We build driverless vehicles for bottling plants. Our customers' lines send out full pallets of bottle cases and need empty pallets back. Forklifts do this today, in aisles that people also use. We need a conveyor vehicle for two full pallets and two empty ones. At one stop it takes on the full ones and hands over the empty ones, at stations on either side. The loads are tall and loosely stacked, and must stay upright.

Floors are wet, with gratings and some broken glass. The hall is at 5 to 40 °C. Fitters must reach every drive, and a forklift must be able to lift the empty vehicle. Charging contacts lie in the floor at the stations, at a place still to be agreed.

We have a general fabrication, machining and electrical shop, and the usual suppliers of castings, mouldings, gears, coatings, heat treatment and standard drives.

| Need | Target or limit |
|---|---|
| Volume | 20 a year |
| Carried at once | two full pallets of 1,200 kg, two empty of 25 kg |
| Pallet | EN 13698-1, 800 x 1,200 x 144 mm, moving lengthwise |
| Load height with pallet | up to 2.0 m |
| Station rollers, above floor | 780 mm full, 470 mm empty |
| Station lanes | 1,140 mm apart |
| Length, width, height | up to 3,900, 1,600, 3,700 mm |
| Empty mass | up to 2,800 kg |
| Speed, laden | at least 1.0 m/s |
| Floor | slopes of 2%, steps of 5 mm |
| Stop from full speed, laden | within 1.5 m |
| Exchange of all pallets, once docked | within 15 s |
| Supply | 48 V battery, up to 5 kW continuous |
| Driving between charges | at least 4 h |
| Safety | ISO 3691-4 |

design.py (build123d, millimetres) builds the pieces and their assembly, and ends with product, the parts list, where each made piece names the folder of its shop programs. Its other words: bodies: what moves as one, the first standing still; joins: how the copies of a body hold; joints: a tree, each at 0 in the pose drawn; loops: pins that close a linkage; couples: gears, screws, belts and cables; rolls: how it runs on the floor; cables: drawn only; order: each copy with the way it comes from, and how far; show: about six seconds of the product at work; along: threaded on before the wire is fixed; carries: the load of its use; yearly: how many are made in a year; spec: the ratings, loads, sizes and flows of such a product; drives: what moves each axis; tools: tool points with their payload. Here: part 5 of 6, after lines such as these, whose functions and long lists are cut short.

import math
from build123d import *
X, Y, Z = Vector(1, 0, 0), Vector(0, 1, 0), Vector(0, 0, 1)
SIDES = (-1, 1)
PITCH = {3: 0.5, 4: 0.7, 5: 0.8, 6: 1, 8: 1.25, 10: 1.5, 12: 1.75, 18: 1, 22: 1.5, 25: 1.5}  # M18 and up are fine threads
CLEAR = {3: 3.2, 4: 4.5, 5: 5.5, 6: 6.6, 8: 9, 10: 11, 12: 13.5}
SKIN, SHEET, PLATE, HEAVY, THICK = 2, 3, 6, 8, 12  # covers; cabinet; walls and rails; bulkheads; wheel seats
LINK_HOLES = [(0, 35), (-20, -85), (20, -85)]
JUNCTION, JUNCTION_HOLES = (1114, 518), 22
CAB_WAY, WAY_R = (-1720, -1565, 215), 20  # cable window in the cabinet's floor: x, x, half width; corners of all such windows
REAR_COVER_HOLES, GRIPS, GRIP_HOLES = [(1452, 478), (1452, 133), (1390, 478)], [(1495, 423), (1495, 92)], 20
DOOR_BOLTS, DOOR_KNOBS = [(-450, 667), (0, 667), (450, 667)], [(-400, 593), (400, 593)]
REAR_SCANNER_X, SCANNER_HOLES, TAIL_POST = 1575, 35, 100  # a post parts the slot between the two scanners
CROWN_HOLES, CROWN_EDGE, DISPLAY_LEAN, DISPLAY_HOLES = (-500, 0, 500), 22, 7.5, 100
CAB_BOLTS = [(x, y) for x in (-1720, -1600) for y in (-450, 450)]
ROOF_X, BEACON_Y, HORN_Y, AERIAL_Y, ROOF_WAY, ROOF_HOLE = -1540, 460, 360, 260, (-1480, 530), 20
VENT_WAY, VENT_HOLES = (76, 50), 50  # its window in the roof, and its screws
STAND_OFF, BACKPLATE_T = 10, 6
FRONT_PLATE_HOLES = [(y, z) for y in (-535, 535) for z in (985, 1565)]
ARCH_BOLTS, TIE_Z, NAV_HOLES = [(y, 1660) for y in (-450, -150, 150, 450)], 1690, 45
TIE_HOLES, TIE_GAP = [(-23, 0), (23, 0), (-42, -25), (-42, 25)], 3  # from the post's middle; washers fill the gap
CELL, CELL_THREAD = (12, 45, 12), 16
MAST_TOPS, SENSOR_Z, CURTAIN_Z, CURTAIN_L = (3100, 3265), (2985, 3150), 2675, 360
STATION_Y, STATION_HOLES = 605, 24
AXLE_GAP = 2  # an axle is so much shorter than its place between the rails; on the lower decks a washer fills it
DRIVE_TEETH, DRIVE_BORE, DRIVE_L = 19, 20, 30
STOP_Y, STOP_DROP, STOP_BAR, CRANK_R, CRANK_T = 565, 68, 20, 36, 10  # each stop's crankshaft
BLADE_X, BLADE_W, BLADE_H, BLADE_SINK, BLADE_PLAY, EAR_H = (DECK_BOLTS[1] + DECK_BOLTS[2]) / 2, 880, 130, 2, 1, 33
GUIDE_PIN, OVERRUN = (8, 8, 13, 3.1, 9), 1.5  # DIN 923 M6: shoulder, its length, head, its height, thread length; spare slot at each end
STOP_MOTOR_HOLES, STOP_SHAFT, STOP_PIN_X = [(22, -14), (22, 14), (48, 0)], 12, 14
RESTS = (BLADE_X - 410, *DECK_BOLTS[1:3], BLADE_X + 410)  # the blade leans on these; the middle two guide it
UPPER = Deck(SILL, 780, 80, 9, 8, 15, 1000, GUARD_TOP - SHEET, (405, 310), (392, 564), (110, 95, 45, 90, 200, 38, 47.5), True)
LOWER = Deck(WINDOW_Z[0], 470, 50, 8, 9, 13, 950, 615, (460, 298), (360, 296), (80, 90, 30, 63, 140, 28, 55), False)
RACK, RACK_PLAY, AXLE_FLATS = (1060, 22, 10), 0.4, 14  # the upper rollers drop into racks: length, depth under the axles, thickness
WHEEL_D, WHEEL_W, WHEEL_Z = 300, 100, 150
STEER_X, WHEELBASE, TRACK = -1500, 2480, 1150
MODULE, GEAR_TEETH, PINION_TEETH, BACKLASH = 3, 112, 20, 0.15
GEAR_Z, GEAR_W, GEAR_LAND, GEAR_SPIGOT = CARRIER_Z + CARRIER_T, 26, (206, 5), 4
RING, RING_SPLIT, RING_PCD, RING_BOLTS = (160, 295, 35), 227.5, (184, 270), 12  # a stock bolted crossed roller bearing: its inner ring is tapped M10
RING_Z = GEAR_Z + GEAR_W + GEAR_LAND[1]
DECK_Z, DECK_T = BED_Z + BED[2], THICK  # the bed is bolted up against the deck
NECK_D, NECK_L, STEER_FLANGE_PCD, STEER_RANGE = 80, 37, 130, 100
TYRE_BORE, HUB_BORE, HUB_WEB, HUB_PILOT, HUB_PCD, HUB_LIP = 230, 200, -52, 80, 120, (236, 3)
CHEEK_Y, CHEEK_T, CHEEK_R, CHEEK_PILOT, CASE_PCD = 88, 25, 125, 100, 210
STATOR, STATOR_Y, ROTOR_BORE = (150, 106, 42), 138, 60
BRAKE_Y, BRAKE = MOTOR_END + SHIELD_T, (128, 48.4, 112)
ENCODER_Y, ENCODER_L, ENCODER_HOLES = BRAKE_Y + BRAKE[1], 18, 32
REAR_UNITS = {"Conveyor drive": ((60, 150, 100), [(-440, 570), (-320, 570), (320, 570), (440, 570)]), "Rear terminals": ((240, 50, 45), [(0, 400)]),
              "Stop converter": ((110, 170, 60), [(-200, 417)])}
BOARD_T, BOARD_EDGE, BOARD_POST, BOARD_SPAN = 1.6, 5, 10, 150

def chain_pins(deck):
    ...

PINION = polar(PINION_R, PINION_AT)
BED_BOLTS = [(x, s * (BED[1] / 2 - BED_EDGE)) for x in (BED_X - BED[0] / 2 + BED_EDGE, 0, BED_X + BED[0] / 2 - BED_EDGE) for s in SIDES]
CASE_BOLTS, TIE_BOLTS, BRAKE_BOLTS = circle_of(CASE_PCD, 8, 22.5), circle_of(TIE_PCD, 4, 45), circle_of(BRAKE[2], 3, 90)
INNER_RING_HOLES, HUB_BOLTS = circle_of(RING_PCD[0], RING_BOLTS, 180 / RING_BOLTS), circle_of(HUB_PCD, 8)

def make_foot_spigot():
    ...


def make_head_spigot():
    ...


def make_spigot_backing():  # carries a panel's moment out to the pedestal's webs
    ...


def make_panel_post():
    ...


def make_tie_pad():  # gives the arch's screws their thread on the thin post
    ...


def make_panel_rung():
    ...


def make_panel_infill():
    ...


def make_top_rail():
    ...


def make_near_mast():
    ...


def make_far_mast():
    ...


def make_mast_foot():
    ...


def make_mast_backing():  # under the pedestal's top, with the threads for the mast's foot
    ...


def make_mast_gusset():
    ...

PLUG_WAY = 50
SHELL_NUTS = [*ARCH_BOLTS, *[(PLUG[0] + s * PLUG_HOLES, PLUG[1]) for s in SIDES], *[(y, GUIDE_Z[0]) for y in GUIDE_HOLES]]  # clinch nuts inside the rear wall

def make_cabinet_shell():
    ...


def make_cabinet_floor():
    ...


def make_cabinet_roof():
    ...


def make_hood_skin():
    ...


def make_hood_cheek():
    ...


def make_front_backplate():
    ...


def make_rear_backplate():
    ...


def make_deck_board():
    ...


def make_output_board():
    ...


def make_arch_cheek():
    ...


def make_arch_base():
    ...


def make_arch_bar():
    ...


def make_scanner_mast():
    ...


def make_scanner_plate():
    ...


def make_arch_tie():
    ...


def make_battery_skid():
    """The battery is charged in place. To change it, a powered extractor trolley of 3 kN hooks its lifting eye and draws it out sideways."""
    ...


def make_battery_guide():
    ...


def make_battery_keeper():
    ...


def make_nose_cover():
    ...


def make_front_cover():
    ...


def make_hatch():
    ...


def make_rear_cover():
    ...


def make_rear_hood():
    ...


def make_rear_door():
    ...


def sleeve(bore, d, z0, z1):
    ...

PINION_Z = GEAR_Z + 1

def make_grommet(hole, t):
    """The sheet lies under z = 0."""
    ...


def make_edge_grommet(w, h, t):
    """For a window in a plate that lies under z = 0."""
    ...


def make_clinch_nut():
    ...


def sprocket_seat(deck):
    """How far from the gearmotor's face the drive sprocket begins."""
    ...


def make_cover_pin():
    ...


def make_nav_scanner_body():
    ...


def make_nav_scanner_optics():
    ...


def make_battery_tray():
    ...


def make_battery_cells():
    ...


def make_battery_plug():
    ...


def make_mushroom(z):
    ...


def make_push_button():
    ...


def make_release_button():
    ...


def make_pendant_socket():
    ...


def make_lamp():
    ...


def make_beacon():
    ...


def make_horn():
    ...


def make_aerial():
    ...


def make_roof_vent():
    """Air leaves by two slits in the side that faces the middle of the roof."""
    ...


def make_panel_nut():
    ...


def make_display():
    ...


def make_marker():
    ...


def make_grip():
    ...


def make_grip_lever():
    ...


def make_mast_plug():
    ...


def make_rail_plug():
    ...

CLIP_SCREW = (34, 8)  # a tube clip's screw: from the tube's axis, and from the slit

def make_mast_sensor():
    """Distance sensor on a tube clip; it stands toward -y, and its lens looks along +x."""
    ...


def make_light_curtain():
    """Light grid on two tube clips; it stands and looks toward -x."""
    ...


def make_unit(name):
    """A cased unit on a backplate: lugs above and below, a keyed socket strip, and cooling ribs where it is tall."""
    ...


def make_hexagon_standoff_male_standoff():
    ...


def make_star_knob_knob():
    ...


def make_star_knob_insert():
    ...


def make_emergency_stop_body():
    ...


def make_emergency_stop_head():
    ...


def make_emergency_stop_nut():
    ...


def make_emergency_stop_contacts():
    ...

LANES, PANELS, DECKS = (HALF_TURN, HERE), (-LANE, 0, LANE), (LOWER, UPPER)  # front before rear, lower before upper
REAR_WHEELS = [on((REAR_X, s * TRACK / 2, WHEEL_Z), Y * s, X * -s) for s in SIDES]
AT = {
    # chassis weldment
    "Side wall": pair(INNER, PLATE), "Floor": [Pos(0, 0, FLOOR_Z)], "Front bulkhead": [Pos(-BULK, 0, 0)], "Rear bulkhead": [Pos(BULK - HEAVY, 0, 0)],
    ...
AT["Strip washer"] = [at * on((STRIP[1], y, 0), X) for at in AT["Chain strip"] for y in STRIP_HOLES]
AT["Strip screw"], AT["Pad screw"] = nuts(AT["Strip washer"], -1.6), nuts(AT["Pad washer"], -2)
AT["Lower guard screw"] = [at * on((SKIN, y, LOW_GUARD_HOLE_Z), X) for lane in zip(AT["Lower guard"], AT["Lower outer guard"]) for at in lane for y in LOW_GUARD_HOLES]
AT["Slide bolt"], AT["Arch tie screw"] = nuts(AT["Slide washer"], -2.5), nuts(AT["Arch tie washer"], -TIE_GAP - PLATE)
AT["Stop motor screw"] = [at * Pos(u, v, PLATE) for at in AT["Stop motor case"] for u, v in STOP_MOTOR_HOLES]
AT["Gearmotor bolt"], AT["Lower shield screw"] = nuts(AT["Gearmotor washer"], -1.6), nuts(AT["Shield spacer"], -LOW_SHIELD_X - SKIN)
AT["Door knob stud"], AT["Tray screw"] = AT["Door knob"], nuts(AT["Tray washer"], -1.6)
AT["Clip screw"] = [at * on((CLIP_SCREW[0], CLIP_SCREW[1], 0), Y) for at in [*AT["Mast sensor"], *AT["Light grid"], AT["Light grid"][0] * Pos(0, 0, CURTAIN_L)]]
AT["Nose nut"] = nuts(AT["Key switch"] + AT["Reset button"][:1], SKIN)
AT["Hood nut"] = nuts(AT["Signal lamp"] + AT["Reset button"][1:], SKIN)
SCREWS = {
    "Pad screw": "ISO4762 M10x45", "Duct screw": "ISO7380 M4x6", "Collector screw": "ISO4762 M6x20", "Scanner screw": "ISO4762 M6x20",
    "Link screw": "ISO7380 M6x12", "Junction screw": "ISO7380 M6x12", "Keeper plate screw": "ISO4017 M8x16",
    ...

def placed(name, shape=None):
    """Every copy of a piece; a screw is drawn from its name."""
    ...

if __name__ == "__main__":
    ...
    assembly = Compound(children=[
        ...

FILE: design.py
        *placed("Stop station button", make_mushroom(0)),  # Stop station button
        *placed("Stop station screw"),  # Stop station screw
        *placed("Side marker", make_marker()),  # Side marker
        *placed("Foot spigot", make_foot_spigot()),  # Foot spigot
        *placed("Spigot backing", make_spigot_backing()),  # Spigot backing
        *placed("Foot spigot screw"),  # Foot spigot screw
        *placed("Panel post", make_panel_post()),  # Panel post
        *placed("Tie pad", make_tie_pad()),  # Tie pad
        *placed("Panel rung", make_panel_rung()),  # Panel rung
        *placed("Panel infill", make_panel_infill()),  # Panel infill
        *placed("Post foot screw"),  # Post foot screw
        *placed("Post head screw"),  # Post head screw
        *placed("Head spigot", make_head_spigot()),  # Head spigot
        *placed("Top rail", make_top_rail()),  # Top rail
        *placed("Top rail screw"),  # Top rail screw
        *placed("Rail plug", make_rail_plug()),  # Rail plug
        *placed("Mast foot", make_mast_foot()),  # Mast foot
        *placed("Near mast", make_near_mast()),  # Near mast
        *placed("Far mast", make_far_mast()),  # Far mast
        *placed("Mast gusset", make_mast_gusset()),  # Mast gusset
        *placed("Mast bolt"),  # Mast bolt
        *placed("Mast backing", make_mast_backing()),  # Mast backing
        *placed("Mast sensor", make_mast_sensor()),  # Mast sensor
        *placed("Light grid", make_light_curtain()),  # Light grid
        *placed("Mast plug", make_mast_plug()),  # Mast plug
        *placed("Cabinet shell", make_cabinet_shell()),  # Cabinet shell
        *placed("Cabinet floor", make_cabinet_floor()),  # Cabinet floor
        *placed("Cabinet roof", make_cabinet_roof()),  # Cabinet roof
        *placed("Cabinet bolt"),  # Cabinet bolt
        *placed("Hood skin", make_hood_skin()),  # Hood skin
        *placed("Hood cheek", make_hood_cheek()),  # Hood cheek
        *placed("Hood screw"),  # Hood screw
        *placed("Display", make_display()),  # Display
        *placed("Display screw"),  # Display screw
        *placed("Beacon", make_beacon()),  # Beacon
        *placed("Horn", make_horn()),  # Horn
        *placed("Aerial", make_aerial()),  # Aerial
        *placed("Roof nut", make_panel_nut()),  # Roof nut
        *placed("Roof vent", make_roof_vent()),  # Roof vent
        *placed("Roof vent screw"),  # Roof vent screw
        *placed("Roof grommet", make_grommet(ROOF_HOLE, SHEET)),  # Roof grommet
        *placed("Floor grommet", make_edge_grommet(CAB_WAY[1] - CAB_WAY[0], 2 * CAB_WAY[2], SHEET)),  # Floor grommet
        *placed("Backplate grommet", make_grommet(PLUG_WAY, BACKPLATE_T)),  # Backplate grommet
        *placed("Cabinet clinch nut", make_clinch_nut()),  # Cabinet clinch nut
        *placed("Arch base", make_arch_base()),  # Arch base
        *placed("Arch cheek", make_arch_cheek()),  # Arch cheek
        *placed("Arch bar", make_arch_bar()),  # Arch bar
        *placed("Arch tie", make_arch_tie()),  # Arch tie
        *placed("Arch screw"),  # Arch screw
        *placed("Arch tie screw"),  # Arch tie screw
        *placed("Arch tie washer", sleeve(6.4, 17, 0, TIE_GAP)),  # Arch tie washer
        *placed("Scanner mast", make_scanner_mast()),  # Scanner mast
        *placed("Scanner plate", make_scanner_plate()),  # Scanner plate
        *placed("Navigation scanner body", make_nav_scanner_body()),  # Navigation scanner body
        *placed("Navigation scanner optics", make_nav_scanner_optics()),  # Navigation scanner optics
        *placed("Navigation scanner screw"),  # Navigation scanner screw
        *placed("Battery skid", make_battery_skid()),  # Battery skid
        *placed("Battery tray", make_battery_tray()),  # Battery tray
        *placed("Battery cells", make_battery_cells()),  # Battery cells
        *placed("Battery keeper", make_battery_keeper()),  # Battery keeper
        *placed("Battery keeper bolt"),  # Battery keeper bolt
        *placed("Battery guide", make_battery_guide()),  # Battery guide
        *placed("Guide screw"),  # Guide screw
        *placed("Battery plug", make_battery_plug()),  # Battery plug
        *placed("Battery plug screw"),  # Battery plug screw
        *placed("Front backplate", make_front_backplate()),  # Front backplate
        *placed("Rear backplate", make_rear_backplate()),  # Rear backplate
        *placed("Backplate spacer", sleeve(CLEAR[6], 14, 0, STAND_OFF)),  # Backplate spacer
        *placed("Backplate screw"),  # Backplate screw
        *placed("Traction controller", make_unit("Traction controller")),  # Traction controller
        *placed("Steering drive", make_unit("Steering drive")),  # Steering drive
        *placed("Converter", make_unit("Converter")),  # Converter
        *placed("Safety controller", make_unit("Safety controller")),  # Safety controller
        *placed("Contactor", make_unit("Contactor")),  # Contactor
        *placed("Main fuse", make_unit("Main fuse")),  # Main fuse
        *placed("Control fuse", make_unit("Control fuse")),  # Control fuse
        *placed("Battery guard", make_unit("Battery guard")),  # Battery guard
        *placed("Battery monitor", make_unit("Battery monitor")),  # Battery monitor
        *placed("Precharge fuse", make_unit("Precharge fuse")),  # Precharge fuse
        *placed("Precharge relay", make_unit("Precharge relay")),  # Precharge relay
        *placed("Precharge resistor", make_unit("Precharge resistor")),  # Precharge resistor
        *placed("Navigation computer", make_unit("Navigation computer")),  # Navigation computer
        *placed("Radio", make_unit("Radio")),  # Radio
        *placed("Front terminals", make_unit("Front terminals")),  # Front terminals
        *placed("Safety relay", make_unit("Safety relay")),  # Safety relay
        *placed("Conveyor drive", make_unit("Conveyor drive")),  # Conveyor drive
        *placed("Rear terminals", make_unit("Rear terminals")),  # Rear terminals
        *placed("Stop converter", make_unit("Stop converter")),  # Stop converter
        *placed("Front unit screw"),  # Front unit screw
        *placed("Rear unit screw"),  # Rear unit screw
        *placed("Output board", make_output_board()),  # Output board
        *placed("Output board post", make_hexagon_standoff_male_standoff()),  # Output board post
        *placed("Output board screw"),  # Output board screw
        *placed("Deck board", make_deck_board()),  # Deck board
        *placed("Deck board post", make_hexagon_standoff_male_standoff()),  # Deck board post
        *placed("Deck board screw"),  # Deck board screw
        *placed("Nose cover", make_nose_cover()),  # Nose cover
        *placed("Nose screw"),  # Nose screw
        *placed("Front cover", make_front_cover()),  # Front cover
        *placed("Rear cover", make_rear_cover()),  # Rear cover
        *placed("Hatch", make_hatch()),  # Hatch
        *placed("Cover screw"),  # Cover screw
        *placed("Rear cover screw"),  # Rear cover screw
        *placed("Hatch screw"),  # Hatch screw
        *placed("Pendant socket", make_pendant_socket()),  # Pendant socket
        *placed("Release button", make_release_button()),  # Release button
        *placed("Service nut", make_panel_nut()),  # Service nut
        *placed("Hood pin", make_cover_pin()),  # Hood pin
        *placed("Nose pin", make_cover_pin()),  # Nose pin
        *placed("Rear hood pin", make_cover_pin()),  # Rear hood pin
        *placed("Door pin", make_cover_pin()),  # Door pin
        *placed("Cover grip", make_grip()),  # Cover grip
        *placed("Cover grip lever", make_grip_lever()),  # Cover grip lever
        *placed("Grip screw"),  # Grip screw
        *placed("Rear hood", make_rear_hood()),  # Rear hood
        *placed("Rear hood screw"),  # Rear hood screw
        *placed("Rear door", make_rear_door()),  # Rear door
        *placed("Door bolt"),  # Door bolt
        *placed("Door knob", make_star_knob_knob()),  # Door knob
        *placed("Emergency stop body", make_emergency_stop_body()),  # Emergency stop body
        *placed("Emergency stop head", make_emergency_stop_head()),  # Emergency stop head
        *placed("Emergency stop nut", make_emergency_stop_nut()),  # Emergency stop nut
        *placed("Emergency stop contacts", make_emergency_stop_contacts()),  # Emergency stop contacts
        *placed("Key switch", make_push_button()),  # Key switch
        *placed("Reset button", make_push_button()),  # Reset button
        *placed("Signal lamp", make_lamp()),  # Signal lamp
        *placed("Strip washer", sleeve(6.4, 12, 0, 1.6)),  # Strip washer
        *placed("Strip screw"),  # Strip screw
        *placed("Pad screw"),  # Pad screw
        *placed("Lower guard screw"),  # Lower guard screw
        *placed("Stop motor screw"),  # Stop motor screw
        *placed("Gearmotor bolt"),  # Gearmotor bolt
        *placed("Lower shield screw"),  # Lower shield screw
        *placed("Door knob stud", make_star_knob_insert()),  # Door knob stud
        *placed("Clip screw"),  # Clip screw
        *placed("Nose nut", make_panel_nut()),  # Nose nut
        *placed("Hood nut", make_panel_nut()),  # Hood nut
    ])


# ======== The product

WHITE, BLUE, GREY, ZINC = "#ebede6 paint", "#203a86 paint", "#7d8a8c paint", "zinc steel"
S355, S235, DC01, GALVANISED = "structural steel S355", "mild steel S235", "steel DC01", "galvanised steel DX51D"
CHASSIS = ["Side wall", "Floor", "Front bulkhead", "Rear bulkhead", "Fork tube", "Cross member", "Wheel plate", "Wheel pad", "End frame", "Tail bumper", "Hood ledge",
           "Front frame", "Drive deck", "Deck rib", "Nose plate", "Nose bumper", "Bay plate", "Cabinet seat", "Scanner shelf", "Duct rest", "Deck ledge", "Service plate",
           "Stand pad"]
PEDESTALS = ["Front pedestal", "Middle pedestal", "Rear pedestal"]
MADE = [
    (S355, WHITE, CHASSIS),
    (S355, GREY, ["Carrier top", "Carrier cheek", "Carrier gusset"]),
    (S235, WHITE, ["Lower inner rail", "Lower outer rail", "Upper inner rail", "Upper outer rail", "End plate", "Stop rest", "Lower guard", "Inner guard", "Outer guard",
                   "Lower outer guard", "Lower chain shield", "Upper chain shield", "Idler cover", "Roller rack", "Filler lug", "Mast backing",
                   *PEDESTALS, *[f"{name} web" for name in PEDESTALS], "Outer leg", "Middle leg", "Mast foot", "Near mast", "Far mast",
                   "Cabinet shell", "Cabinet floor", "Cabinet roof"]),
    (S235, BLUE, ["Panel post", "Tie pad", "Panel rung", "Top rail", "Arch base", "Arch cheek", "Arch bar", "Arch tie", "Scanner mast", "Scanner plate"]),
    (S235, GREY, ["Mast gusset"]), (S235, "black paint", ["Battery keeper"]), (S355, ZINC, ["Steering bed"]),
    (S235, ZINC, ["Lower stop bar", "Upper stop bar", "Stop crank", "Stop blade", "Foot spigot", "Head spigot", "Spigot backing",
                  "Keeper plate", "Wheel spacer", "Bearing spacer", "Steering stop", "Idler slide", "Rack bar"]),
    (DC01, WHITE, ["Hood skin", "Hood cheek", "Nose cover", "Hatch", "Rear hood", "Rear door"]), (DC01, BLUE, ["Front cover", "Rear cover"]),
    (GALVANISED, ZINC, ["Front duct", "Rear duct", "Deck shim", "Outer leg shim", "Middle leg shim", "Filler plate"]),
    ("aluminium 5052-H32", "aluminium", ["Front backplate", "Rear backplate"]),
    ("aluminium 5052-H32", WHITE, ["Panel infill"]), ("aluminium 6061-T6", "black anodised aluminium", ["Motor housing"]),
    ("aluminium 1050-H14", "black anodised aluminium", ["Brake cover"]),
    ("steel C45", "blackened steel", ["Wheel hub", "End shield", "Steering gear"]), ("alloy steel 42CrMo4", "steel", ["Rotor shaft", "Wheel pin", "Steering pinion"]),
    ("acetal (POM)", "black plastic", ["Tip pad"]), ("HDPE", "black plastic", ["Chain strip", "Battery guide"]), ("PA12", "grey plastic", ["Cable tray"]),
    ("phenolic laminate", "#7a5440 plastic", ["Battery skid"]), ("FR4", "green", ["Deck board", "Output board"]),
]


def threads(d, points, way, depth, male=False, pitch=None):
    return [{"male": male, "d": d, "pitch": pitch or PITCH[d], "from": list(p), "to": list(Vector(p) + way * depth)} for p in points]


def bought(name, material, finish, grams, tapped=None):
    return {"bought": name, "material": material, "finish": finish, "grams": grams, **({"threads": tapped} if tapped else {})}


O = [(0, 0, 0)]
BARREL_THREAD, PANEL_NUT = threads(22, O, -Z, 13, True), bought("lock nut M22 x 1.5", "pa6", "grey plastic", 3, threads(22, O, -Z, 5))
PHOTOCELL = bought("retro-reflective laser photocell M12 x 45, class 1, 24 V, PNP, in a lockable swivel bush M18 x 1", "brass", "nickel", 60,
                   threads(18, O, -Z, CELL_THREAD, True))
BOARD_POST_M3 = bought("male-female hexagon standoff M3 x 10 + 6, 5.5 across flats, brass", "brass", "brass", 2.23,
                       threads(3, [(0, 0, -0.75)], -Z, 5.25, True) + threads(3, [(0, 0, BOARD_POST)], -Z, 6))
KNOB, CLIP_THREADS = "star knob 50, M10x20 stud, DIN 6336", threads(5, [(CLIP_SCREW[0], -1, z) for z in (0, CURTAIN_L)], -Y, 7)
GUIDE_SCREW = bought("slotted pan head screw with shoulder DIN 923 M6 x 8, 8.8", "steel", ZINC, 8, threads(6, [(0, 0, -2)], -Z, GUIDE_PIN[4] - 2, True))
WASHER = bought("large or penny washer M8, 30 x 1.5, zinc steel", "steel", ZINC, 8)
WHEEL_GEARBOX = "planetary wheel gearbox 40:1, two stages, 1,000 N m, with tapered roller bearings for 40 kN, oil and lip seals"
TRACTION_MOTOR = "frameless permanent-magnet motor 150 x 42, 48 V, 3.2 kW, 10.2 N m at 3,000 rpm, peak 25 N m"
STEERING_MOTOR = "servo planetary gearmotor 48 V, 1 kW, 50:1, 150 N m, peak 300 N m, absolute sin/cos safety encoder PL d, keyed shaft 25"
STOP_MOTOR = "worm gear motor 24 V, 15 rpm, 8 N m, 25 W, self-locking, with two end switches that signal, cross-drilled shaft 12"
IDLER = "idler sprocket 10B-1, 15 teeth, on a sealed ball bearing, bore 12"
WELD_PIN = bought("weld pin ISO 13918 UT 6 x 20, steel 4.8", "mild steel S235", WHITE, 4.5)
SLEWING_RING, BRAKE_NAME = "bolted crossed roller bearing 160 x 295 x 35, sealed, static 173 kN", "spring-applied brake 16 N m, 24 V 30 W, bore 20, 128 x 48.4, with emergency release screws"
ENCODER, BATTERY_NAME = "hollow-shaft safety encoder 50 mm, bore 12, absolute with sin/cos, PL d", "lead-acid traction battery 48 V 300 Ah in a steel tray"
SCANNER, NAV_SCANNER = "safety laser scanner 275 degrees, 24 V 7 W, PL d", "navigation laser scanner 360 degrees, 24 V 25 W"
STATION, STOP_BUTTON = "emergency stop station, 2 NC, with amber 24 V LED flasher, brass inserts", "emergency stop button 22 mm, 40 mm head, twist release, 2 NC"
# The rear treads, under 10 megohm each, drain the body's static charge, through their bearings and the pins' bare seats.
COLLECTOR, REAR_WHEEL = "sprung charging collector, 2 poles, 100 A", "antistatic polyurethane wheel 300 x 100, 93 Shore A on cast iron, 2,400 kg, bearing seats 90"
TYRE, GRIP = "press-on polyurethane tyre 300 x 140 x 230, 93 Shore A on a steel band, 3,400 kg, driven 2,550 kg", "folding cover grip 40 x 88, brass inserts"
BOUGHT = {
    "Collector base": bought(COLLECTOR, "pa6", "black plastic", 1200), "Collector shoe": bought(COLLECTOR, "copper", "copper", 700),
    "Safety scanner body": bought(SCANNER, "aluminium", "#d9b310 paint", 900, threads(6, [(0, s * SCANNER_HOLES, 0) for s in SIDES], Z, 18)),
    "Safety scanner optics": bought(SCANNER, "pc", "black plastic", 250),
    "Optical link": bought("optical data link to the station, 8 bits, 24 V 2 W, brass inserts", "abs", "#3a2020 plastic", 300, threads(6, [(u, v, 0) for u, v in LINK_HOLES], -Z, 10)),
    "Junction box": bought("sensor junction box, 4 ports M12, 24 V, brass inserts", "pa6", "grey plastic", 110, threads(6, [(s * JUNCTION_HOLES, 0, 0) for s in SIDES], -Z, 10)),
    "Rear wheel tread": bought(REAR_WHEEL, "polyurethane", "#8a4a1c plastic", 2600), "Rear wheel core": bought(REAR_WHEEL, "cast iron", "dark grey paint", 14000),
    "Wheel bearing inner ring": bought("ball bearing 6308-2RS, 40 x 90 x 23", "bearing steel 100Cr6", "steel", 220),
    "Wheel bearing outer ring": bought("ball bearing 6308-2RS, 40 x 90 x 23", "bearing steel 100Cr6", "steel", 410),
    "Motor bearing inner ring": {"bought": "BEARING 6205"}, "Motor bearing outer ring": {"bought": "BEARING 6205"}, "Gear dowel": {"bought": "ISO2338 12x30"},
    "Slewing ring inner": bought(SLEWING_RING, "bearing steel 100Cr6", "steel", 4854, threads(10, [(x, y, 0) for x, y in INNER_RING_HOLES], Z, RING[2])),
    "Slewing ring outer": bought(SLEWING_RING, "bearing steel 100Cr6", "steel", 6546),
    "Steering gearmotor case": bought(STEERING_MOTOR, "steel", "black paint", 10000),
    "Steering gearmotor shaft": bought(STEERING_MOTOR, "steel", "steel", 1050, threads(10, [(0, 0, PINION_Z + 0.5 - DECK_Z)], Z, 21.5)),
    "Pinion washer": bought("large or penny washer M10, 40 x 2, zinc steel", "steel", ZINC, 18),
    "Sprocket washer": WASHER, "Pad washer": {"bought": "ISO7089 M10"}, "Strip washer": {"bought": "ISO7089 M6"},
    "Gearmotor washer": {"bought": "ISO7089 M8"}, "Wheel gearbox washer": {"bought": "ISO7089 M12"}, "Crank pin": GUIDE_SCREW, "Blade guide": GUIDE_SCREW,
    "Lower roller washer": {"bought": "ISO7089 M10"}, "Slide washer": {"bought": "ISO7089 M12"},
    "Arch tie washer": bought("thick washer DIN 7349 M6, 17 x 3", "steel", ZINC, 4.6),
    "Hood pin": WELD_PIN, "Nose pin": WELD_PIN, "Rear hood pin": WELD_PIN, "Door pin": WELD_PIN,
    "Frame weld nut": bought("hexagon weld nut DIN 929 M10, unplated", "steel", WHITE, 10, threads(10, O, Z, 8)),
    "Cabinet clinch nut": {"bought": "CLINCH M6"}, "Floor clinch nut": {"bought": "CLINCH M6"},
    "Limit switch nut": bought("lock nut M18 x 1", "brass", "nickel", 8, threads(18, O, Z, 4)),
    "Shield spacer": bought("round spacer M6 x 40, bore 6.6, outside 14, steel", "steel", ZINC, 38), "Shield clinch nut": {"bought": "CLINCH M6"},
    "Front trunk grommet": bought("edge grommet for a 260 x 60 window in 8 mm plate", "rubber EPDM", "black rubber", 25),
    "Rear trunk grommet": bought("edge grommet for a 220 x 70 window in 8 mm plate", "rubber EPDM", "black rubber", 23),
    "Floor grommet": bought("edge grommet for a 430 x 155 window in 3 mm sheet", "rubber EPDM", "black rubber", 32),
    "Backplate grommet": bought("open cable grommet for a 50 mm hole in 6 mm plate", "rubber", "black rubber", 6),
    "Cover grommet": bought("open cable grommet for a 14 mm hole in 1.5 mm sheet", "rubber", "black rubber", 1),
    "Roof grommet": bought("open cable grommet for a 20 mm hole in 3 mm sheet", "rubber", "black rubber", 2),
    "Roof vent": bought("enclosure vent cap 120 x 80 x 14, two M4 inserts", "abs", "black plastic", 60, threads(4, [(s * VENT_HOLES, 0, 0) for s in SIDES], Z, 8)),
    "Limit switch": bought("inductive switch M18 x 100, 24 V, PNP", "brass", "nickel", 90, threads(18, [(0, 0, GEAR_Z + 3)], Z, 92, True)),
    "Drive tyre": bought(TYRE, "polyurethane", "#8a4a1c plastic", 4000), "Drive tyre band": bought(TYRE, "steel", "steel", 5750),
    "Wheel gearbox case": bought(WHEEL_GEARBOX, "ductile iron", "dark grey paint", 13500, threads(12, [(x, y, CHEEK_Y) for x, y in CASE_BOLTS], -Z, 14)),
    "Wheel gearbox output": bought(WHEEL_GEARBOX, "steel", "steel", 12500, threads(12, [(x, y, HUB_WEB) for x, y in HUB_BOLTS], Z, 22)),
    "Wheel gearbox input": bought(WHEEL_GEARBOX, "steel", "steel", 850),
    "Traction stator": bought(TRACTION_MOTOR, "electrical steel and copper", "copper", 2600), "Traction rotor": bought(TRACTION_MOTOR, "steel with magnets", "steel", 1600),
    "Input key": bought("parallel key DIN 6885 A 6 x 6 x 25", "steel C45", "steel", 7), "Brake key": bought("parallel key DIN 6885 A 6 x 6 x 14", "steel C45", "steel", 4),
    "Brake body": bought(BRAKE_NAME, "mild steel S235", ZINC, 2350, threads(4, [(s * ENCODER_HOLES, 0, BRAKE[1]) for s in SIDES], -Z, 10)),
    "Brake disc": bought(BRAKE_NAME, "steel hub, aluminium disc with linings", "black", 255),
    "Encoder case": bought(ENCODER, "aluminium", "aluminium", 90), "Encoder hub": bought(ENCODER, "stainless steel", "steel", 25),
    "Motor gland": bought("cable gland M20 x 1.5, cable 10 to 14 mm, brass", "brass", "nickel", 35, threads(20, O, -Z, 9, True, 1.5)),  # set in thread sealant
    "Cable clamp": bought("split cable entry frame 100 x 64, with strain relief inserts for 3 x 12, 5 and 3 mm", "pa6", "black plastic", 95), "Tray washer": {"bought": "ISO7089 M6"},
    "Drive sprocket": bought("sprocket 10B-1, 19 teeth, bore 20, keyway 6", "steel C45", "steel", 760),
    "Idler sprocket": bought(IDLER, "steel C45", "steel", 270), "Idler race": bought(IDLER, "bearing steel 100Cr6", "steel", 22),
    "Lower idler spacer": bought("round spacer M12 x 12, bore 12.5, outside 24, steel", "steel", ZINC, 31),
    "Upper idler spacer": bought("round spacer M12 x 5, bore 12.5, outside 24, steel", "steel", ZINC, 13),
    "Stop pin": bought("slotted spring pin ISO 8752 4 x 20, heavy duty, 11.24 kN", "spring steel", "oiled spring steel", 1.2),
    "Stop bush": bought("flanged plain bush 10 x 12 x 7, flange 18, plastic", "filled pa6 with solid lubricant", "dark grey plastic", 0.56),
    "Stop pivot": bought("shoulder screw 10 x 10, M8, ISO 7379, 12.9", "alloy steel 12.9", "blackened steel", 20.4, threads(8, [(0, 0, -2.8)], -Z, 10.2, True)),
    "Stop motor case": bought(STOP_MOTOR, "zinc", ZINC, 900, threads(6, [(u, v, 0) for u, v in STOP_MOTOR_HOLES], -Z, 12)),
    "Stop motor shaft": bought(STOP_MOTOR, "steel", "steel", 80),
    "Upper photocell": PHOTOCELL, "Lower photocell": PHOTOCELL,
    "Upper reflector": bought("round reflector 74, centre hole", "acrylic", "white plastic", 30), "Lower reflector": bought("round reflector 56, centre hole", "acrylic", "white plastic", 18),
    "Gap reflector": bought("round reflector 36, centre hole", "acrylic", "#d8502e plastic", 8),
    "Stop station base": bought(STATION, "pc", "white plastic", 80, threads(5, [(s * STATION_HOLES, 0, 0) for s in SIDES], Z, 10)),
    "Stop station lens": bought(STATION, "pc", "#f0a030 plastic", 90), "Stop station button": bought(STATION, "pa6", "red plastic", 15),
    "Side marker": bought("self-adhesive reflector 120 x 34", "acrylic", "#d8502e plastic", 14),
    "Rail plug": bought("ribbed tube plug 40 x 30", "hdpe", "#203a86 plastic", 6), "Mast plug": bought("ribbed tube plug 45", "hdpe", "white plastic", 9),
    "Mast sensor": bought("time-of-flight distance sensor, range 4 m without a reflector, on a 45 mm tube clip, 24 V", "pa6", "white plastic", 280, CLIP_THREADS[:1]),
    "Light grid": bought("one-sided time-of-flight light grid 360, range 2.5 m, on two 45 mm tube clips, 24 V", "aluminium", "white paint", 650, CLIP_THREADS),
    "Display": bought("touch panel 7 inch, 24 V 10 W", "aluminium", "black plastic", 1100, threads(5, [(s * DISPLAY_HOLES, 0, 0) for s in SIDES], Z, 10)),
    "Beacon": bought("LED beacon 24 V 4 W, 22 mm stem", "pc", "#f0a030 plastic", 160, BARREL_THREAD), "Horn": bought("panel sounder 24 V 2 W, 22 mm stem", "abs", "black plastic", 45, BARREL_THREAD),
    "Aerial": bought("WLAN aerial 2.4 and 5 GHz, 22 mm stem", "abs", "black plastic", 80, BARREL_THREAD), "Roof nut": PANEL_NUT, "Nose nut": PANEL_NUT, "Hood nut": PANEL_NUT,
    "Navigation scanner body": bought(NAV_SCANNER, "aluminium", "#203a86 paint", 2000, threads(8, [(0, s * NAV_HOLES, 0) for s in SIDES], Z, 14)),
    "Navigation scanner optics": bought(NAV_SCANNER, "pc", "black plastic", 400),
    "Battery tray": bought(BATTERY_NAME, "steel", "#1c3270 paint", 50000), "Battery cells": bought(BATTERY_NAME, "lead in pp", "dark grey plastic", 400000),
    "Battery plug": bought("battery connector DIN 43589, 160 A, panel mounted", "pa6", "dark grey plastic", 550),
    "Backplate spacer": bought("round spacer M6 x 10, bore 6.6, outside 14, aluminium", "aluminium", "aluminium", 3),
    "Traction controller": bought("traction motor controller 48 V, 100 A, peak 200 A, CAN, safe torque off", "aluminium", "aluminium", 2900),
    "Steering drive": bought("servo drive 48 V, 30 A, peak 60 A, CAN, safe torque off", "aluminium", "dark grey paint", 950),
    "Conveyor drive": bought("brushless motor drive 48 V, 15 A, peak 30 A, CAN, with brake output", "aluminium", "dark grey paint", 850),
    "Converter": bought("DC/DC converter 48 V to 24 V, 480 W", "aluminium", "aluminium", 1300),
    "Stop converter": bought("DC/DC converter 48 V to 24 V, 480 W", "aluminium", "aluminium", 1300),
    "Safety controller": bought("modular safety controller 24 V, PL e, 40 inputs, 12 outputs, speed and angle monitor for two sin/cos encoders", "pc", "#d9b310 plastic", 850),
    "Safety relay": bought("safety relay 24 V, two force-guided channels, 2 x 8 A, with feedback contacts and varistor", "pc", "#d9b310 plastic", 300),
    "Contactor": bought("DC contactor 48 V 150 A, coil 24 V, mirror contact", "pa6", "black plastic", 650), "Main fuse": bought("fuse 125 A 80 V in its holder", "bakelite", "black plastic", 200),
    "Control fuse": bought("bolt-down fuse 16 A 80 V in its holder", "bakelite", "black plastic", 110),
    "Precharge fuse": bought("bolt-down fuse 6 A 80 V, slow, in its holder", "bakelite", "black plastic", 110),
    "Battery guard": bought("solid-state battery disconnect 48 V 30 A, soft start, on/off input, opens under 42 V, 1 mA when off", "aluminium", "#203a86 paint", 400),
    "Battery monitor": bought("battery discharge monitor 48 V with a 300 A shunt, CAN, 1 mA asleep", "pa6", "black plastic", 350),
    "Precharge relay": bought("DC relay 80 V 30 A, coil 24 V, with feedback contact and varistor", "pa6", "black plastic", 160),
    "Precharge resistor": bought("wirewound resistor 2.2 ohm 100 W in an aluminium case, with thermal fuse", "aluminium", "aluminium", 130),
    "Navigation computer": bought("fanless vehicle computer 24 V 30 W, CAN and Ethernet", "aluminium", "black paint", 1700), "Radio": bought("WLAN client 24 V 6 W", "aluminium", "grey paint", 350),
    "Front terminals": bought("fused distribution terminal block 48 V and 24 V, 160 A", "pa6", "grey plastic", 450),
    "Rear terminals": bought("fused distribution terminal block 48 V and 24 V, 80 A, with signal and CAN terminals", "pa6", "grey plastic", 450),
    "Output board post": BOARD_POST_M3, "Deck board post": BOARD_POST_M3,
    "Cover grip": bought(GRIP, "pa6", "black plastic", 30, threads(4, [(0, s * GRIP_HOLES, 0) for s in SIDES], Z, 7)), "Cover grip lever": bought(GRIP, "zinc", "chrome", 60),
    "Door knob": bought(KNOB, "pa6, glass-filled", "black plastic", 34.1), "Door knob stud": bought(KNOB, ZINC, ZINC, 23.7, threads(10, O, -Z, 20, True)),
    "Emergency stop body": bought(STOP_BUTTON, "pa6", "black plastic", 14, threads(22, [(0, 0, -13)], Z, 12.5, True)),
    "Emergency stop nut": bought(STOP_BUTTON, "pa6", "grey plastic", 4, threads(22, [(0, 0, -8.122)], Z, 6.098)),
    "Emergency stop head": bought(STOP_BUTTON, "pa6", "red plastic", 14), "Emergency stop contacts": bought(STOP_BUTTON, "pa6", "grey plastic", 28),
    "Key switch": bought("key switch 22 mm, 2 NO", "zinc", "chrome", 70, BARREL_THREAD), "Reset button": bought("lit push button 22 mm, 24 V, 1 NO", "pa6", "#d8502e plastic", 40, BARREL_THREAD),
    "Pendant socket": bought("keyed panel socket 22 mm, 12 poles, 24 V 8 A", "brass", "nickel", 60, BARREL_THREAD), "Service nut": PANEL_NUT,
    "Release button": bought("flush push button 22 mm, 24 V, 2 NO", "pa6", "black plastic", 40, BARREL_THREAD),
    "Signal lamp": bought("LED signal lamp 22 mm, 24 V", "pc", "#f0a030 plastic", 20, BARREL_THREAD),
}
for level, deck, motor, (case, tube_mass) in (("Lower", LOWER, "0.1 kW, 60:1, 11 N m", (3800, 2300)), ("Upper", UPPER, "0.37 kW, 80:1, 56 N m", (9500, 7000))):
    tapped = threads(10, O, Z, 24) + threads(10, [(0, 0, deck.length - AXLE_GAP)], -Z, 24) if deck is LOWER else None
    ends = "tapped M10" if tapped else f"with flats {AXLE_FLATS} x {RACK[2]}"
    roller = f"pallet roller {deck.d} x {deck.length - AXLE_GAP}, ball bearings, axle 20 {ends}, welded sprocket 10B-1 of {deck.teeth} teeth"
    motor, links, square = f"brushless worm gear motor 48 V, {motor}, with brake and Hall sensors, keyed shaft 20", len(chain_pins(deck)), deck.gearbox[5]
    BOUGHT[f"{level} roller axle"] = bought(roller, "steel", "steel", 2450, tapped)
    BOUGHT[f"{level} roller tube"] = bought(roller, "steel", ZINC, tube_mass)
    BOUGHT[f"{level} gearmotor case"] = bought(motor, "aluminium", "grey paint", case, threads(8, [(s * square, t * square, 0) for s in SIDES for t in SIDES], -Z, 16))
    BOUGHT[f"{level} gearmotor shaft"] = bought(motor, "steel", "steel", 650, threads(8, [(0, 0, sprocket_seat(deck) + DRIVE_L - 0.5)], -Z, 21.5))
    BOUGHT[f"{level} chain"] = bought(f"roller chain 10B-1, simplex, straight plates, {links} pitches", "steel", "grey steel", 15 * links)

PIECES = {name: {"folder": name.lower().replace(" ", "_"), "material": material, "finish": finish} for material, finish, names in MADE for name in names}
PIECES.update({name: {"bought": size, "finish": ZINC} for name, size in SCREWS.items()} | BOUGHT)
PIECES["Hatch screw"]["finish"] = "blackened steel"

def every(*names):
    """All copies of these pieces."""
    return [f"{name}-{k + 1}" for name in names for k in range(len(AT[name]))]


def share(k, of, *names):
    """The kth of so many equal shares of these pieces' copies."""
    return [copy for name in names for n in [len(AT[name]) // of] for copy in every(name)[k * n:(k + 1) * n]]


def place(copy):
    name, _, number = copy.rpartition("-")
    return AT[name][int(number) - 1]


def point(copy, x=0, y=0, z=0):
    return (place(copy) * Pos(x, y, z)).position


def axis_of(copy):
    return [round(v, 4) + 0 for v in place(copy).z_axis.direction]


def hinge(name, carrier, at, axis, **more):
    return {"name": name, "type": "hinge", "on": carrier, "moves": name, "at": list(at), "axis": list(axis), **more}


def joined(kind, first, others):
    return [[a, b, kind] for a in first for b in others]


def paired(kind, first, second):
    return [[a, b, kind] for a, b in zip(first, second)]


def put(copies, way=Z, travel=100):
    return {"put": [copies] if isinstance(copies, str) else copies, "from": [round(v, 4) + 0 for v in way], "travel": travel}


def each(copies, way=Z, travel=100):
    return [put(copy, way, travel) for copy in copies]


def driven(copies, travel=60, sign=1):
    """Steps for screws, and for other pieces that go in along their own axis."""
    ways = {}
    for copy in copies:
        ways.setdefault(tuple(axis_of(copy)), []).append(copy)
    return [put(group, Vector(way) * sign, travel) for way, group in ways.items()]


def built(name, steps, way=Z, travel=300):
    """A group that is built aside, and then put in."""
    return [{"group": name, "steps": steps}, put(f"@{name}", way, travel)]


def first(*copies):
    return {"put": list(copies)}


# ---- Bodies, joints and drives
BODIES = {
    "frame": ["Floor-1"],
    "steering": every("Carrier top", "Carrier cheek", "Carrier gusset", "Steering gear", "Gear dowel", "Gear screw", "Slewing ring inner", "Inner ring bolt", "Wheel gearbox case",
                      "Wheel gearbox washer", "Wheel gearbox bolt", "Motor housing", "Traction stator", "End shield", "Motor bearing outer ring", "Brake body", "Brake screw", "Encoder case",
                      "Encoder screw", "Brake cover", "Brake cover screw", "Cover grommet", "Tie screw", "Motor gland",
                      "Cable tray", "Tray washer", "Tray screw", "Cable clamp", "Cable clamp screw"),
    "steering pinion": every("Steering gearmotor shaft", "Steering pinion", "Pinion washer", "Pinion screw"),
    "traction": every("Wheel gearbox output", "Wheel hub", "Hub bolt", "Drive tyre band", "Drive tyre"),
    "traction rotor": every("Rotor shaft", "Traction rotor", "Motor bearing inner ring", "Input key", "Brake key", "Wheel gearbox input", "Brake disc", "Encoder hub"),
}
JOINTS = [hinge("steering", "frame", (STEER_X, 0, RING_Z + RING[2] / 2), Z, range=[-STEER_RANGE, STEER_RANGE]),
          hinge("steering pinion", "frame", (STEER_X + PINION[0], PINION[1], DECK_Z), Z),
          hinge("traction", "steering", (STEER_X, 0, WHEEL_Z), Y), hinge("traction rotor", "steering", (STEER_X, STATOR_Y + STATOR[2] / 2, WHEEL_Z), Y)]
COUPLES = [{"follows": "steering pinion", "drive": "steering", "ratio": -GEAR_TEETH / PINION_TEETH, "between": ["Steering pinion-1", "Steering gear-1"]},
           {"follows": "traction rotor", "drive": "traction", "ratio": 40, "between": ["Wheel gearbox input-1", "Wheel gearbox output-1"], "unit": True}]
DRIVES = [{"joint": "steering", "by": ["Steering gearmotor case-1", "Steering gearmotor shaft-1"], "rated": 800, "peak": 1600, "speed": 64, "brake": False},
          {"joint": "traction", "by": ["Traction stator-1", "Traction rotor-1"], "rated": 365, "peak": 900, "speed": 450, "brake": True}]
LOOPS, CONVEYORS, STOP_JOINTS = [], [], {}
for k, name in enumerate(("left rear wheel", "right rear wheel")):
    BODIES[name] = share(k, 2, "Rear wheel core", "Rear wheel tread", "Wheel bearing outer ring")
    JOINTS.append(hinge(name, "frame", REAR_WHEELS[k].position, Y))
LEVELS = [(c, c % 2, DECKS[c // 2], ("Lower", "Upper")[c // 2]) for c in range(4)]  # number, lane, deck and name of each conveyor
for c, k, deck, level in LEVELS:
    title = f"{('front', 'rear')[k]} {level.lower()}"
    conveyor, shaft = f"{title} conveyor", f"{level} gearmotor shaft-{k + 1}"
    CONVEYORS.append(conveyor)
    BODIES[conveyor] = [shaft, *share(c, 4, "Drive sprocket", "Sprocket washer", "Sprocket screw")]
    JOINTS.append(hinge(conveyor, "frame", place(shaft).position, -X))
    rated, speed = (56, 225) if deck is UPPER else (11, 300)
    DRIVES.append({"joint": conveyor, "by": [f"{level} gearmotor case-{k + 1}", shaft], "rated": rated, "peak": 2 * rated, "speed": speed, "brake": True})
    for n, roller in enumerate(share(k, 2, f"{level} roller tube")):
        name = f"{title} roller {n + 1}"
        BODIES[name] = [roller]
        JOINTS.append(hinge(name, "frame", (place(roller) * Pos(0, 0, deck.length / 2)).position, -X))
        COUPLES.append({"follows": name, "drive": conveyor, "between": [roller, f"Drive sprocket-{c + 1}"], "belt": f"{level} chain-{k + 1}"})
    name, sprocket = f"{title} idler", f"Idler sprocket-{c + 1}"
    BODIES[name] = [sprocket]
    JOINTS.append(hinge(name, "frame", place(sprocket).position, -X))
    COUPLES.append({"follows": name, "drive": conveyor, "between": [sprocket, f"Drive sprocket-{c + 1}"], "belt": f"{level} chain-{k + 1}", "crossed": True})
    for n in range(2):
        bar, number = f"{level} stop bar-{2 * k + n + 1}", 2 * c + n + 1
        at = place(bar).position
        name = f"{title} {'left' if at.Y < 0 else 'right'} stop"
        STOP_JOINTS[name] = at.Y > 0
        BODIES[name] = [bar, *share(number - 1, 8, "Stop crank", "Crank pin", "Stop pin", "Stop pivot", "Stop motor shaft")]
        blade, pin = f"{name} blade", point(f"Crank pin-{2 * number}", z=GUIDE_PIN[1] / 2)
        BODIES[blade] = [f"Stop blade-{number}"]
        JOINTS += [hinge(name, "frame", at, X * (1 if at.Y > 0 else -1), range=[0, 90]),  # the motor's end switches end the swing
                   {"name": blade, "type": "slide", "on": "frame", "moves": blade, "at": list(point(f"Stop blade-{number}", y=-PLATE / 2, z=BLADE_SINK - STOP_DROP)), "axis": list(Z)}]
        LOOPS.append({"between": [blade, name], "type": "slot", "at": list(pin), "axis": list(X), "along": list(Y)})
        # it has no brake of its own: the worm locks itself
        DRIVES.append({"joint": name, "by": [f"Stop motor case-{number}", f"Stop motor shaft-{number}"], "rated": 8, "peak": 16, "speed": 90, "brake": True})

# ---- Joins; all welds are MAG fillets, stitched where they are long
SHELL_NUT_COPIES = every("Cabinet clinch nut")[:len(FRONT_PLATE_HOLES + SHELL_NUTS)]
HOOD_NUTS = [every("Cabinet clinch nut")[len(SHELL_NUT_COPIES) + k * len(CROWN_HOLES):][:len(CROWN_HOLES)] for k in range(2)]
JOINS = [
    *joined("weld", every("Side wall"), every("Floor", "Front bulkhead", "Rear bulkhead", "Fork tube", "Cross member", "End frame", "Tail bumper", "Hood ledge")),
    *joined("weld", ["Floor-1"], every("Front bulkhead", "Rear bulkhead", "Cross member", "Wheel plate", "Stand pad")),
    *joined("weld", every("Wheel plate"), every("Cross member", "Rear bulkhead")), *paired("weld", every("Wheel pad"), every("Side wall")),
    *joined("weld", ["Front bulkhead-1"], every("Front frame", "Drive deck", "Deck rib", "Bay plate") + every("Stand pad")[::2]),
    *joined("weld", ["Drive deck-1"], every("Front frame", "Deck rib", "Nose plate")), *joined("weld", every("Front frame"), every("Nose plate", "Bay plate", "Cabinet seat")),
    *paired("weld", every("Scanner shelf"), every("Front frame")), ["Duct rest-1", "Cross member-1", "weld"],
    *joined("weld", ["Nose bumper-1"], every("Nose plate", "Scanner shelf", "Front frame")),
    *[join for k in range(2) for join in joined("weld", share(k, 2, "Deck ledge", "Stand pad"), share(k, 2, "Side wall"))],
    *paired("weld", every("Service plate"), every("Front frame")), ["Tail bumper-1", "End frame-1", "weld"],
    *joined("weld", ["Carrier top-1"], every("Carrier cheek", "Carrier gusset")), *joined("weld", ["Carrier cheek-1"], every("Carrier gusset")),
    *joined("press", every("Gear dowel"), ["Carrier top-1"]), ["Traction rotor-1", "Rotor shaft-1", "press"],
    ["Drive tyre band-1", "Wheel hub-1", "press"],  # against the hub's lip, with retaining compound
    ["Traction stator-1", "Motor housing-1", "glue"],  # bonded with epoxy, which holds when the warm aluminium grows
    ["Encoder hub-1", "Rotor shaft-1", "glue"],  # a slip fit with retaining compound, so that no force goes through the encoder
    *joined("press", every("Motor bearing inner ring"), ["Rotor shaft-1"]),
    *[join for k in range(2) for join in joined("press", share(k, 2, "Wheel bearing outer ring"), share(k, 2, "Rear wheel core"))],
    *[join for k, bar in enumerate(every("Lower stop bar", "Upper stop bar")) for join in joined("weld", share(k, 8, "Stop crank"), [bar])],  # in a jig, pins in line
    *paired("press", every("Stop pin"), every("Lower stop bar", "Upper stop bar")),
    *joined("press", every("Floor clinch nut"), ["Floor-1"]), *paired("weld", every("Frame weld nut"), ["Cabinet seat-1"] * len(CAB_BOLTS) + ["End frame-1"] * len(DOOR_BOLTS + DOOR_KNOBS)),
    *joined("press", SHELL_NUT_COPIES, ["Cabinet shell-1"]), *joined("press", HOOD_NUTS[0], ["Cabinet floor-1"]), *joined("press", HOOD_NUTS[1], ["Cabinet roof-1"]),
    *joined("weld", every("Mast backing"), ["Front pedestal-1"]), *paired("weld", every("Tie pad"), every("Panel post")),
    *paired("glue", every("Side marker"), every("Side wall")),
    *[join for k in range(2) for join in joined("press", share(k, 2, "Rail plug"), share(k, 2, "Top rail"))],
    *paired("weld", every("Mast foot"), every("Near mast", "Far mast")), *joined("weld", ["Mast gusset-1"], ["Mast foot-2", "Far mast-1"]),
    *paired("press", every("Mast plug"), every("Near mast", "Far mast")), *paired("clamp", every("Mast sensor", "Light grid"), every("Near mast", "Far mast", "Far mast")),
    *joined("weld", ["Cabinet shell-1"], every("Cabinet floor", "Cabinet roof")), *joined("weld", ["Hood skin-1"], every("Hood cheek")),
    *joined("weld", every("Arch cheek"), every("Arch base", "Arch bar")), *joined("weld", every("Arch tie"), ["Arch base-1"]),
    *joined("weld", ["Scanner mast-1"], every("Arch bar", "Scanner plate")),
    *joined("weld", ["Hood skin-1"], every("Hood pin")), *joined("weld", ["Nose cover-1"], every("Nose pin")),  # the covers' pins are stud welded
    *joined("weld", ["Rear hood-1"], every("Rear hood pin")), *joined("weld", ["Rear door-1"], every("Door pin")),
    ["Battery tray-1", "Battery skid-1", "rests"],
]
for c, k, deck, level in LEVELS:
    JOINS += joined("weld", share(c, 4, "End plate"), share(k, 2, f"{level} inner rail", f"{level} outer rail"))
    JOINS += paired("weld", share(c, 4, "Stop rest"), share(c, 4, "End plate") * len(RESTS)) + joined("press", share(c, 4, "Stop bush"), share(k, 2, f"{level} outer rail"))
for k in range(2):
    JOINS += paired("weld", share(k, 2, "Roller rack"), share(k, 2, "Upper inner rail", "Upper outer rail"))  # along the lower edge, and at both ends
    JOINS += joined("press", share(k, 2, "Shield clinch nut"), share(k, 2, "Lower chain shield"))
for k, plate in enumerate(share(1, 2, "End plate")):
    JOINS += joined("weld", share(k, 4, "Filler lug"), [plate])
POSTS = [share(k, 3, "Panel post") for k in range(3)]
LEGS = [share(0, 2, "Outer leg"), every("Middle leg"), share(1, 2, "Outer leg")]
for k, name in enumerate(PEDESTALS):
    JOINS += joined("weld", every(name), every(f"{name} web")) + joined("weld", every(name, f"{name} web"), LEGS[k])
    JOINS += joined("weld", POSTS[k], share(k, 3, "Panel rung")) + joined("glue", share(k, 3, "Panel infill"), POSTS[k])  # bonded with MS polymer


# ---- Order of assembly
def rear_wheel_steps(k):
    out, rings = Y * SIDES[k], list(zip(share(k, 2, "Wheel bearing inner ring"), share(k, 2, "Wheel bearing outer ring")))
    wheel = [first(*share(k, 2, "Rear wheel core", "Rear wheel tread")), put(list(rings[0]), -out, 40), put(f"Bearing spacer-{k + 1}", out), put(list(rings[1]), out, 40)]
    return [*built(f"rear wheel {k + 1}", wheel, -Z, 300), put(share(k, 2, "Wheel spacer"), -Z, 180), put(f"Wheel pin-{k + 1}", -out, 200),
            put(f"Keeper plate-{k + 1}", Z, 100), *driven(share(k, 2, "Keeper plate screw"))]


def conveyor_steps(c, k, deck, level):
    out = X * SIDES[k]
    steps = [first(f"End plate-{2 * c + 1}"), put(share(k, 2, f"{level} inner rail", f"{level} outer rail"), Z, 400), put(f"End plate-{2 * c + 2}", Y * SIDES[k], 40),
             put(share(c, 4, "Stop rest"), Z, 60)]
    if deck is UPPER:
        steps.append(put(share(k, 2, "Roller rack", "Filler lug"), Z, 120))
    steps.append(put(share(c, 4, "Stop bush"), -out, 20))
    for n in range(2):
        stop, inward = 2 * c + n, Y * SIDES[k] * -SIDES[n]
        shaft = [first(f"{level} stop bar-{2 * k + n + 1}"), *[put(crank, out * t, 110) for crank, t in zip(share(stop, 8, "Stop crank"), SIDES)],
                 *driven(share(stop, 8, "Crank pin"), 110)]
        steps += [put(share(stop, 8, "Stop blade"), -Z, 300), *driven(share(stop, 8, "Blade guide"), 30), *built(f"crankshaft {stop + 1}", shaft, inward, 120),
                  put(share(stop, 8, "Stop motor case", "Stop motor shaft"), -out, 60)]
    steps += driven(share(c, 4, "Stop motor screw", "Stop pivot", "Stop pin"), 40)
    steps.append(put(share(k, 2, f"{level} roller axle", f"{level} roller tube"), Z, 250))
    washers, bolts = share(k, 2, "Slide washer"), share(k, 2, "Slide bolt")
    if deck is UPPER:
        steps += [put(share(k, 2, "Rack bar", "Filler plate"), Z, 120), *driven(share(k, 2, "Rack bar screw", "Filler screw"), 20)]
    else:
        steps += [put(share(k, 2, "Lower roller washer"), Z, 250), *driven(share(k, 2, "Lower roller bolt"), 40)]
        for n, name in ((c, "Lower"), (c + 2, "Upper")):
            steps += [*driven([f"Idler slide-{n + 1}"], 30), put(share(k, 2, f"{name} gearmotor case", f"{name} gearmotor shaft"), -out, 80),
                      *driven(share(n, 4, "Gearmotor washer"), 10), *driven(share(n, 4, "Gearmotor bolt"), 30),
                      *[put(f"{piece}-{n + 1}", out, 50) for piece in ("Drive sprocket", "Sprocket washer", "Sprocket screw")],
                      put(f"{name} idler spacer-{k + 1}", out, 30), put(share(n, 4, "Idler race", "Idler sprocket"), out, 30),
                      put(f"{name} idler bolt-{k + 1}", out, 60)]
        steps += [{"put": [f"Lower chain-{k + 1}"], "in_place": "wound"},  # laid round its sprockets, and closed with a connecting link
                  *driven(washers[:1], 60), *driven(bolts[:1], 70),
                  *driven(share(k, 2, "Shield spacer"), 50),
                  {"group": f"shield {k + 1}", "steps": [first(f"Lower chain shield-{k + 1}"), *driven(share(k, 2, "Shield clinch nut"), 50)]},
                  {"put": [f"@shield {k + 1}"], "path": [list(out * 11), [0, 0, -280]]}, put(f"Upper chain shield-{k + 1}", Z, 60),
                  *driven(share(k, 2, "Lower shield screw"), 60), put(f"Idler cover-{k + 1}", out, 20), *driven(share(k, 2, "Upper shield screw", "Idler cover screw"), 15)]
    steps += [put(f"Chain strip-{c + 1}", out * (1 if deck is LOWER else -1), 60), *driven(share(c, 4, "Strip washer"), 20),
              *driven(share(c, 4, "Strip screw"), 50)]
    if deck is LOWER:
        steps += [put(share(k, 2, "Lower guard", "Lower outer guard"), Z, 200), *driven(share(k, 2, "Lower guard screw"), 20), *driven(washers[1:2], 10), *driven(bolts[1:2], 30),
                  *driven(share(k, 2, "Lower photocell", "Lower reflector") + share(c, 4, "Gap reflector"), 80),
                  *driven(share(k, 2, "Lower reflector screw") + share(c, 4, "Gap reflector screw"), 20)]
    steps = [*built(CONVEYORS[c], steps, Z, 850), put(share(c, 4, "Deck shim"), Z, 80), *driven(share(c, 4, "Deck bolt"), 30)]
    if deck is UPPER:  # the idler is pushed against the closed chain, and clamped, through the lower lane's window
        steps += [{"put": [f"Upper chain-{k + 1}"], "in_place": "wound"}, *driven(washers[2:], 10), *driven(bolts[2:], 30),
                  put(share(k, 2, "Inner guard", "Outer guard"), Z, 300), *driven(share(k, 2, "Upper guard screw"), 20)]
    return steps


def panel_steps(k):
    """Each spigot is screwed into its post, and then finds its place in the pedestal's slots."""
    pads = [put(pad, Y * s, 20) for pad, s in zip(every("Tie pad"), SIDES) if k == 0]
    return built(f"panel {k + 1}", [first(POSTS[k][0]), put(share(k, 3, "Panel rung"), Y, 30), put(POSTS[k][1], Y, 30), *pads,
                                    put(f"Panel infill-{2 * k + 1}", -X, 20), put(f"Panel infill-{2 * k + 2}", X, 20), put(share(k, 3, "Foot spigot"), -Z, 170),
                                    *driven(share(k, 6, "Post foot screw") + share(k + 3, 6, "Post foot screw"), 30)], Z, 30)


def pedestal_steps(k):
    """A pedestal goes in with its panel."""
    name = PEDESTALS[k]
    steps = [first(f"{name}-1"), put(f"{name} web-1", X, 20), put(LEGS[k], Z, 320), *panel_steps(k), put(share(k, 3, "Spigot backing"), -Z, 160),
             *driven(share(k, 3, "Foot spigot screw"), 180)]
    if k == 0:
        steps.insert(1, put(every("Mast backing"), -Z, 160))
    if k == 1:
        steps += [put(every("Stop station base", "Stop station lens", "Stop station button"), Z, 160), *driven(every("Stop station screw"), 180)]
    if k < 2:
        steps += driven(share(k, 2, "Upper reflector") + share(k + 2, 4, "Gap reflector"), 20)
        steps += driven(share(k, 2, "Upper reflector screw") + share(k + 2, 4, "Gap reflector screw"), 20)
    if k > 0:
        steps += driven(share(k - 1, 2, "Upper photocell"), 70)
    return [{"group": name.lower(), "steps": steps}, {"put": [f"@{name.lower()}"], "path": [[0, 0, 320], [200, 0, 0], [0, 0, 2400]]}]


def backplate_steps(plate, units, board, way):
    return [first(f"{plate} backplate-1"), put(every(*units), way, 30), *driven(every(f"{plate} unit screw"), 130), put(every(f"{board} post"), way, 20),
            put(every(board), way, 130), *driven(every(f"{board} screw"), 130)]


ROTOR = [first("Rotor shaft-1"), put("Traction rotor-1", Y, 160), put(["Motor bearing inner ring-1", "Motor bearing outer ring-1"], -Y, 80),
         put(["Motor bearing inner ring-2", "Motor bearing outer ring-2"], Y, 110), put(every("Input key", "Brake key"), X, 60)]
MOTOR = [first("Motor housing-1"), put("Traction stator-1", Y, 80), *built("rotor", ROTOR, Y, 150), put("End shield-1", Y, 110),
         put(every("Brake body", "Brake disc"), Y, 80), *driven(every("Brake screw"), 90), put(every("Encoder case", "Encoder hub"), Y, 30), *driven(every("Encoder screw"), 30),
         *driven(every("Motor gland"), 30)]
BED_STEPS = [first("Steering bed-1"), put(every("Steering stop", "Limit switch"), -Z, 60), *driven(every("Limit switch nut"), 30), *driven(every("Steering stop bolt"), 60),
             put(every("Slewing ring inner", "Slewing ring outer"), -Z, 90), *driven(every("Outer ring bolt"), 110), put("Steering gear-1", -Z, 60), *driven(every("Gear screw"), 80)]
DRIVE_UNIT = [first("Carrier top-1"), put("Carrier cheek-1", -Z, 30), put(every("Carrier gusset"), -Z, 350),
              put(every("Gear dowel"), Z, 30), *built("bed", BED_STEPS, Z, 40), *driven(every("Inner ring bolt"), 400),
              put(every("Wheel gearbox case", "Wheel gearbox output", "Wheel gearbox input"), -Y, 280),
              *driven(every("Wheel gearbox washer"), 20), *driven(every("Wheel gearbox bolt"), 110),
              *built("motor", MOTOR, Y, 130), *driven(every("Tie screw"), 200),
              *built("brake cover", [first("Brake cover-1"), put("Cover grommet-1", Z, 30)], Y, 90), *driven(every("Brake cover screw"), 90),
              *built("drive wheel", [first("Wheel hub-1"), put(every("Drive tyre band", "Drive tyre"), -Y, 150)], -Y, 260), *driven(every("Hub bolt"), 150),
              put("Cable tray-1", Y, 250), *driven(every("Tray washer"), 60), *driven(every("Tray screw"), 90), put("Cable clamp-1", Z, 110), *driven(every("Cable clamp screw"), 120)]
ORDER = [
    first("Floor-1"), put("Rear bulkhead-1"), put("Front bulkhead-1", -X, 30), put("Cross member-1"), put("Duct rest-1"), put(every("Wheel plate"), Z, 200),
    *built("left wall", [first("Side wall-1"), put("Wheel pad-1", Y, 20)], -Y, 30), put(every("Fork tube", "Hood ledge"), Z, 900),
    *each(every("End frame", "Tail bumper"), X, 30), *built("right wall", [first("Side wall-2"), put("Wheel pad-2", -Y, 20)], Y, 30),
    put("Drive deck-1", -X, 30), put(every("Deck rib"), Z, 600), put(every("Front frame"), -X, 650), put(every("Scanner shelf"), -X, 230),
    put("Nose bumper-1", -Z, 30), put("Nose plate-1", -X, 30),
    *[put(share(k, 2, "Deck ledge", "Service plate"), Y * -SIDES[k], 30) for k in range(2)],
    put(every("Stand pad"), -Z, 30), put("Bay plate-1", Z, 400), put("Cabinet seat-1", Z, 400), *driven(every("Floor clinch nut", "Frame weld nut"), 20),
    put(every("Front trunk grommet", "Rear trunk grommet"), X, 20),
    *rear_wheel_steps(0), *rear_wheel_steps(1),
    put(every("Tip pad"), -Z, 20), *driven(every("Pad washer"), 40), *driven(every("Pad screw"), 80), put(every("Collector base", "Collector shoe"), -Z, 20), *driven(every("Collector screw")),
    put(share(0, 2, "Safety scanner body", "Safety scanner optics"), -X, 130), put(share(1, 2, "Safety scanner body", "Safety scanner optics"), Z, 900),
    *driven(every("Scanner screw")), *driven(every("Pendant socket", "Release button")),
    *[{"put": share(k, 2, "Service nut"), "path": [[0, -170 * s, 0], [200, 0, 0], [0, 0, -500]]} for k, s in enumerate(SIDES)],
    *driven(every("Optical link"), 60, -1), *driven(every("Link screw"), 20), put(every("Front duct", "Rear duct"), Z, 800), *driven(every("Duct screw"), 800),
    *built("drive unit", DRIVE_UNIT, -Z, 480),
    *[{"put": [bolt], "path": [[0, 0, 60], [-70 - x, 0, 0], [0, 0, 600]]} for bolt, (x, _) in zip(every("Bed bolt"), BED_BOLTS)],
    *built("steering gearmotor", [first(*every("Steering gearmotor case", "Steering gearmotor shaft")), *each(every("Steering pinion", "Pinion washer", "Pinion screw"), -Z, 50)], Z, 700),
    *driven(every("Steering gearmotor screw"), 600),
    *conveyor_steps(*LEVELS[0]), *conveyor_steps(*LEVELS[1]),
    *[{"put": [box], "path": [[0, -20 * s, 0], [0, 0, 550]]} for box, s in zip(every("Junction box"), SIDES)], *driven(every("Junction screw"), 20),
    *conveyor_steps(*LEVELS[2]), *conveyor_steps(*LEVELS[3]),
    put(share(1, 2, "Backplate spacer"), X, 100),
    {"group": "rear backplate", "steps": backplate_steps("Rear", REAR_UNITS, "Deck board", X)}, {"put": ["@rear backplate"], "path": [[80, 0, 0], [0, 0, 900]]},
    *driven(share(1, 2, "Backplate screw"), 500),
    put("Battery guide-2", -X, 60), *driven(share(1, 2, "Guide screw"), 40), put("Battery skid-1", Z, 30),
    *built("cabinet", [first("Cabinet shell-1"), put("Cabinet floor-1", -Z, 180), put("Cabinet roof-1", Z, 60),
                       *driven(every("Cabinet clinch nut"), 15), put("Floor grommet-1", Z, 20), put(every("Battery guide")[:1] + every("Battery plug"), X, 20),
                       *driven(share(0, 2, "Guide screw") + every("Battery plug screw"), 70), put(every("Beacon", "Horn", "Aerial", "Roof grommet", "Roof vent"), Z, 60),
                       put(every("Roof nut"), -Z, 60), *driven(every("Roof vent screw"), 20)], Z, 500),
    *driven(every("Cabinet bolt"), 250), put(share(0, 2, "Backplate spacer"), -X, 350),
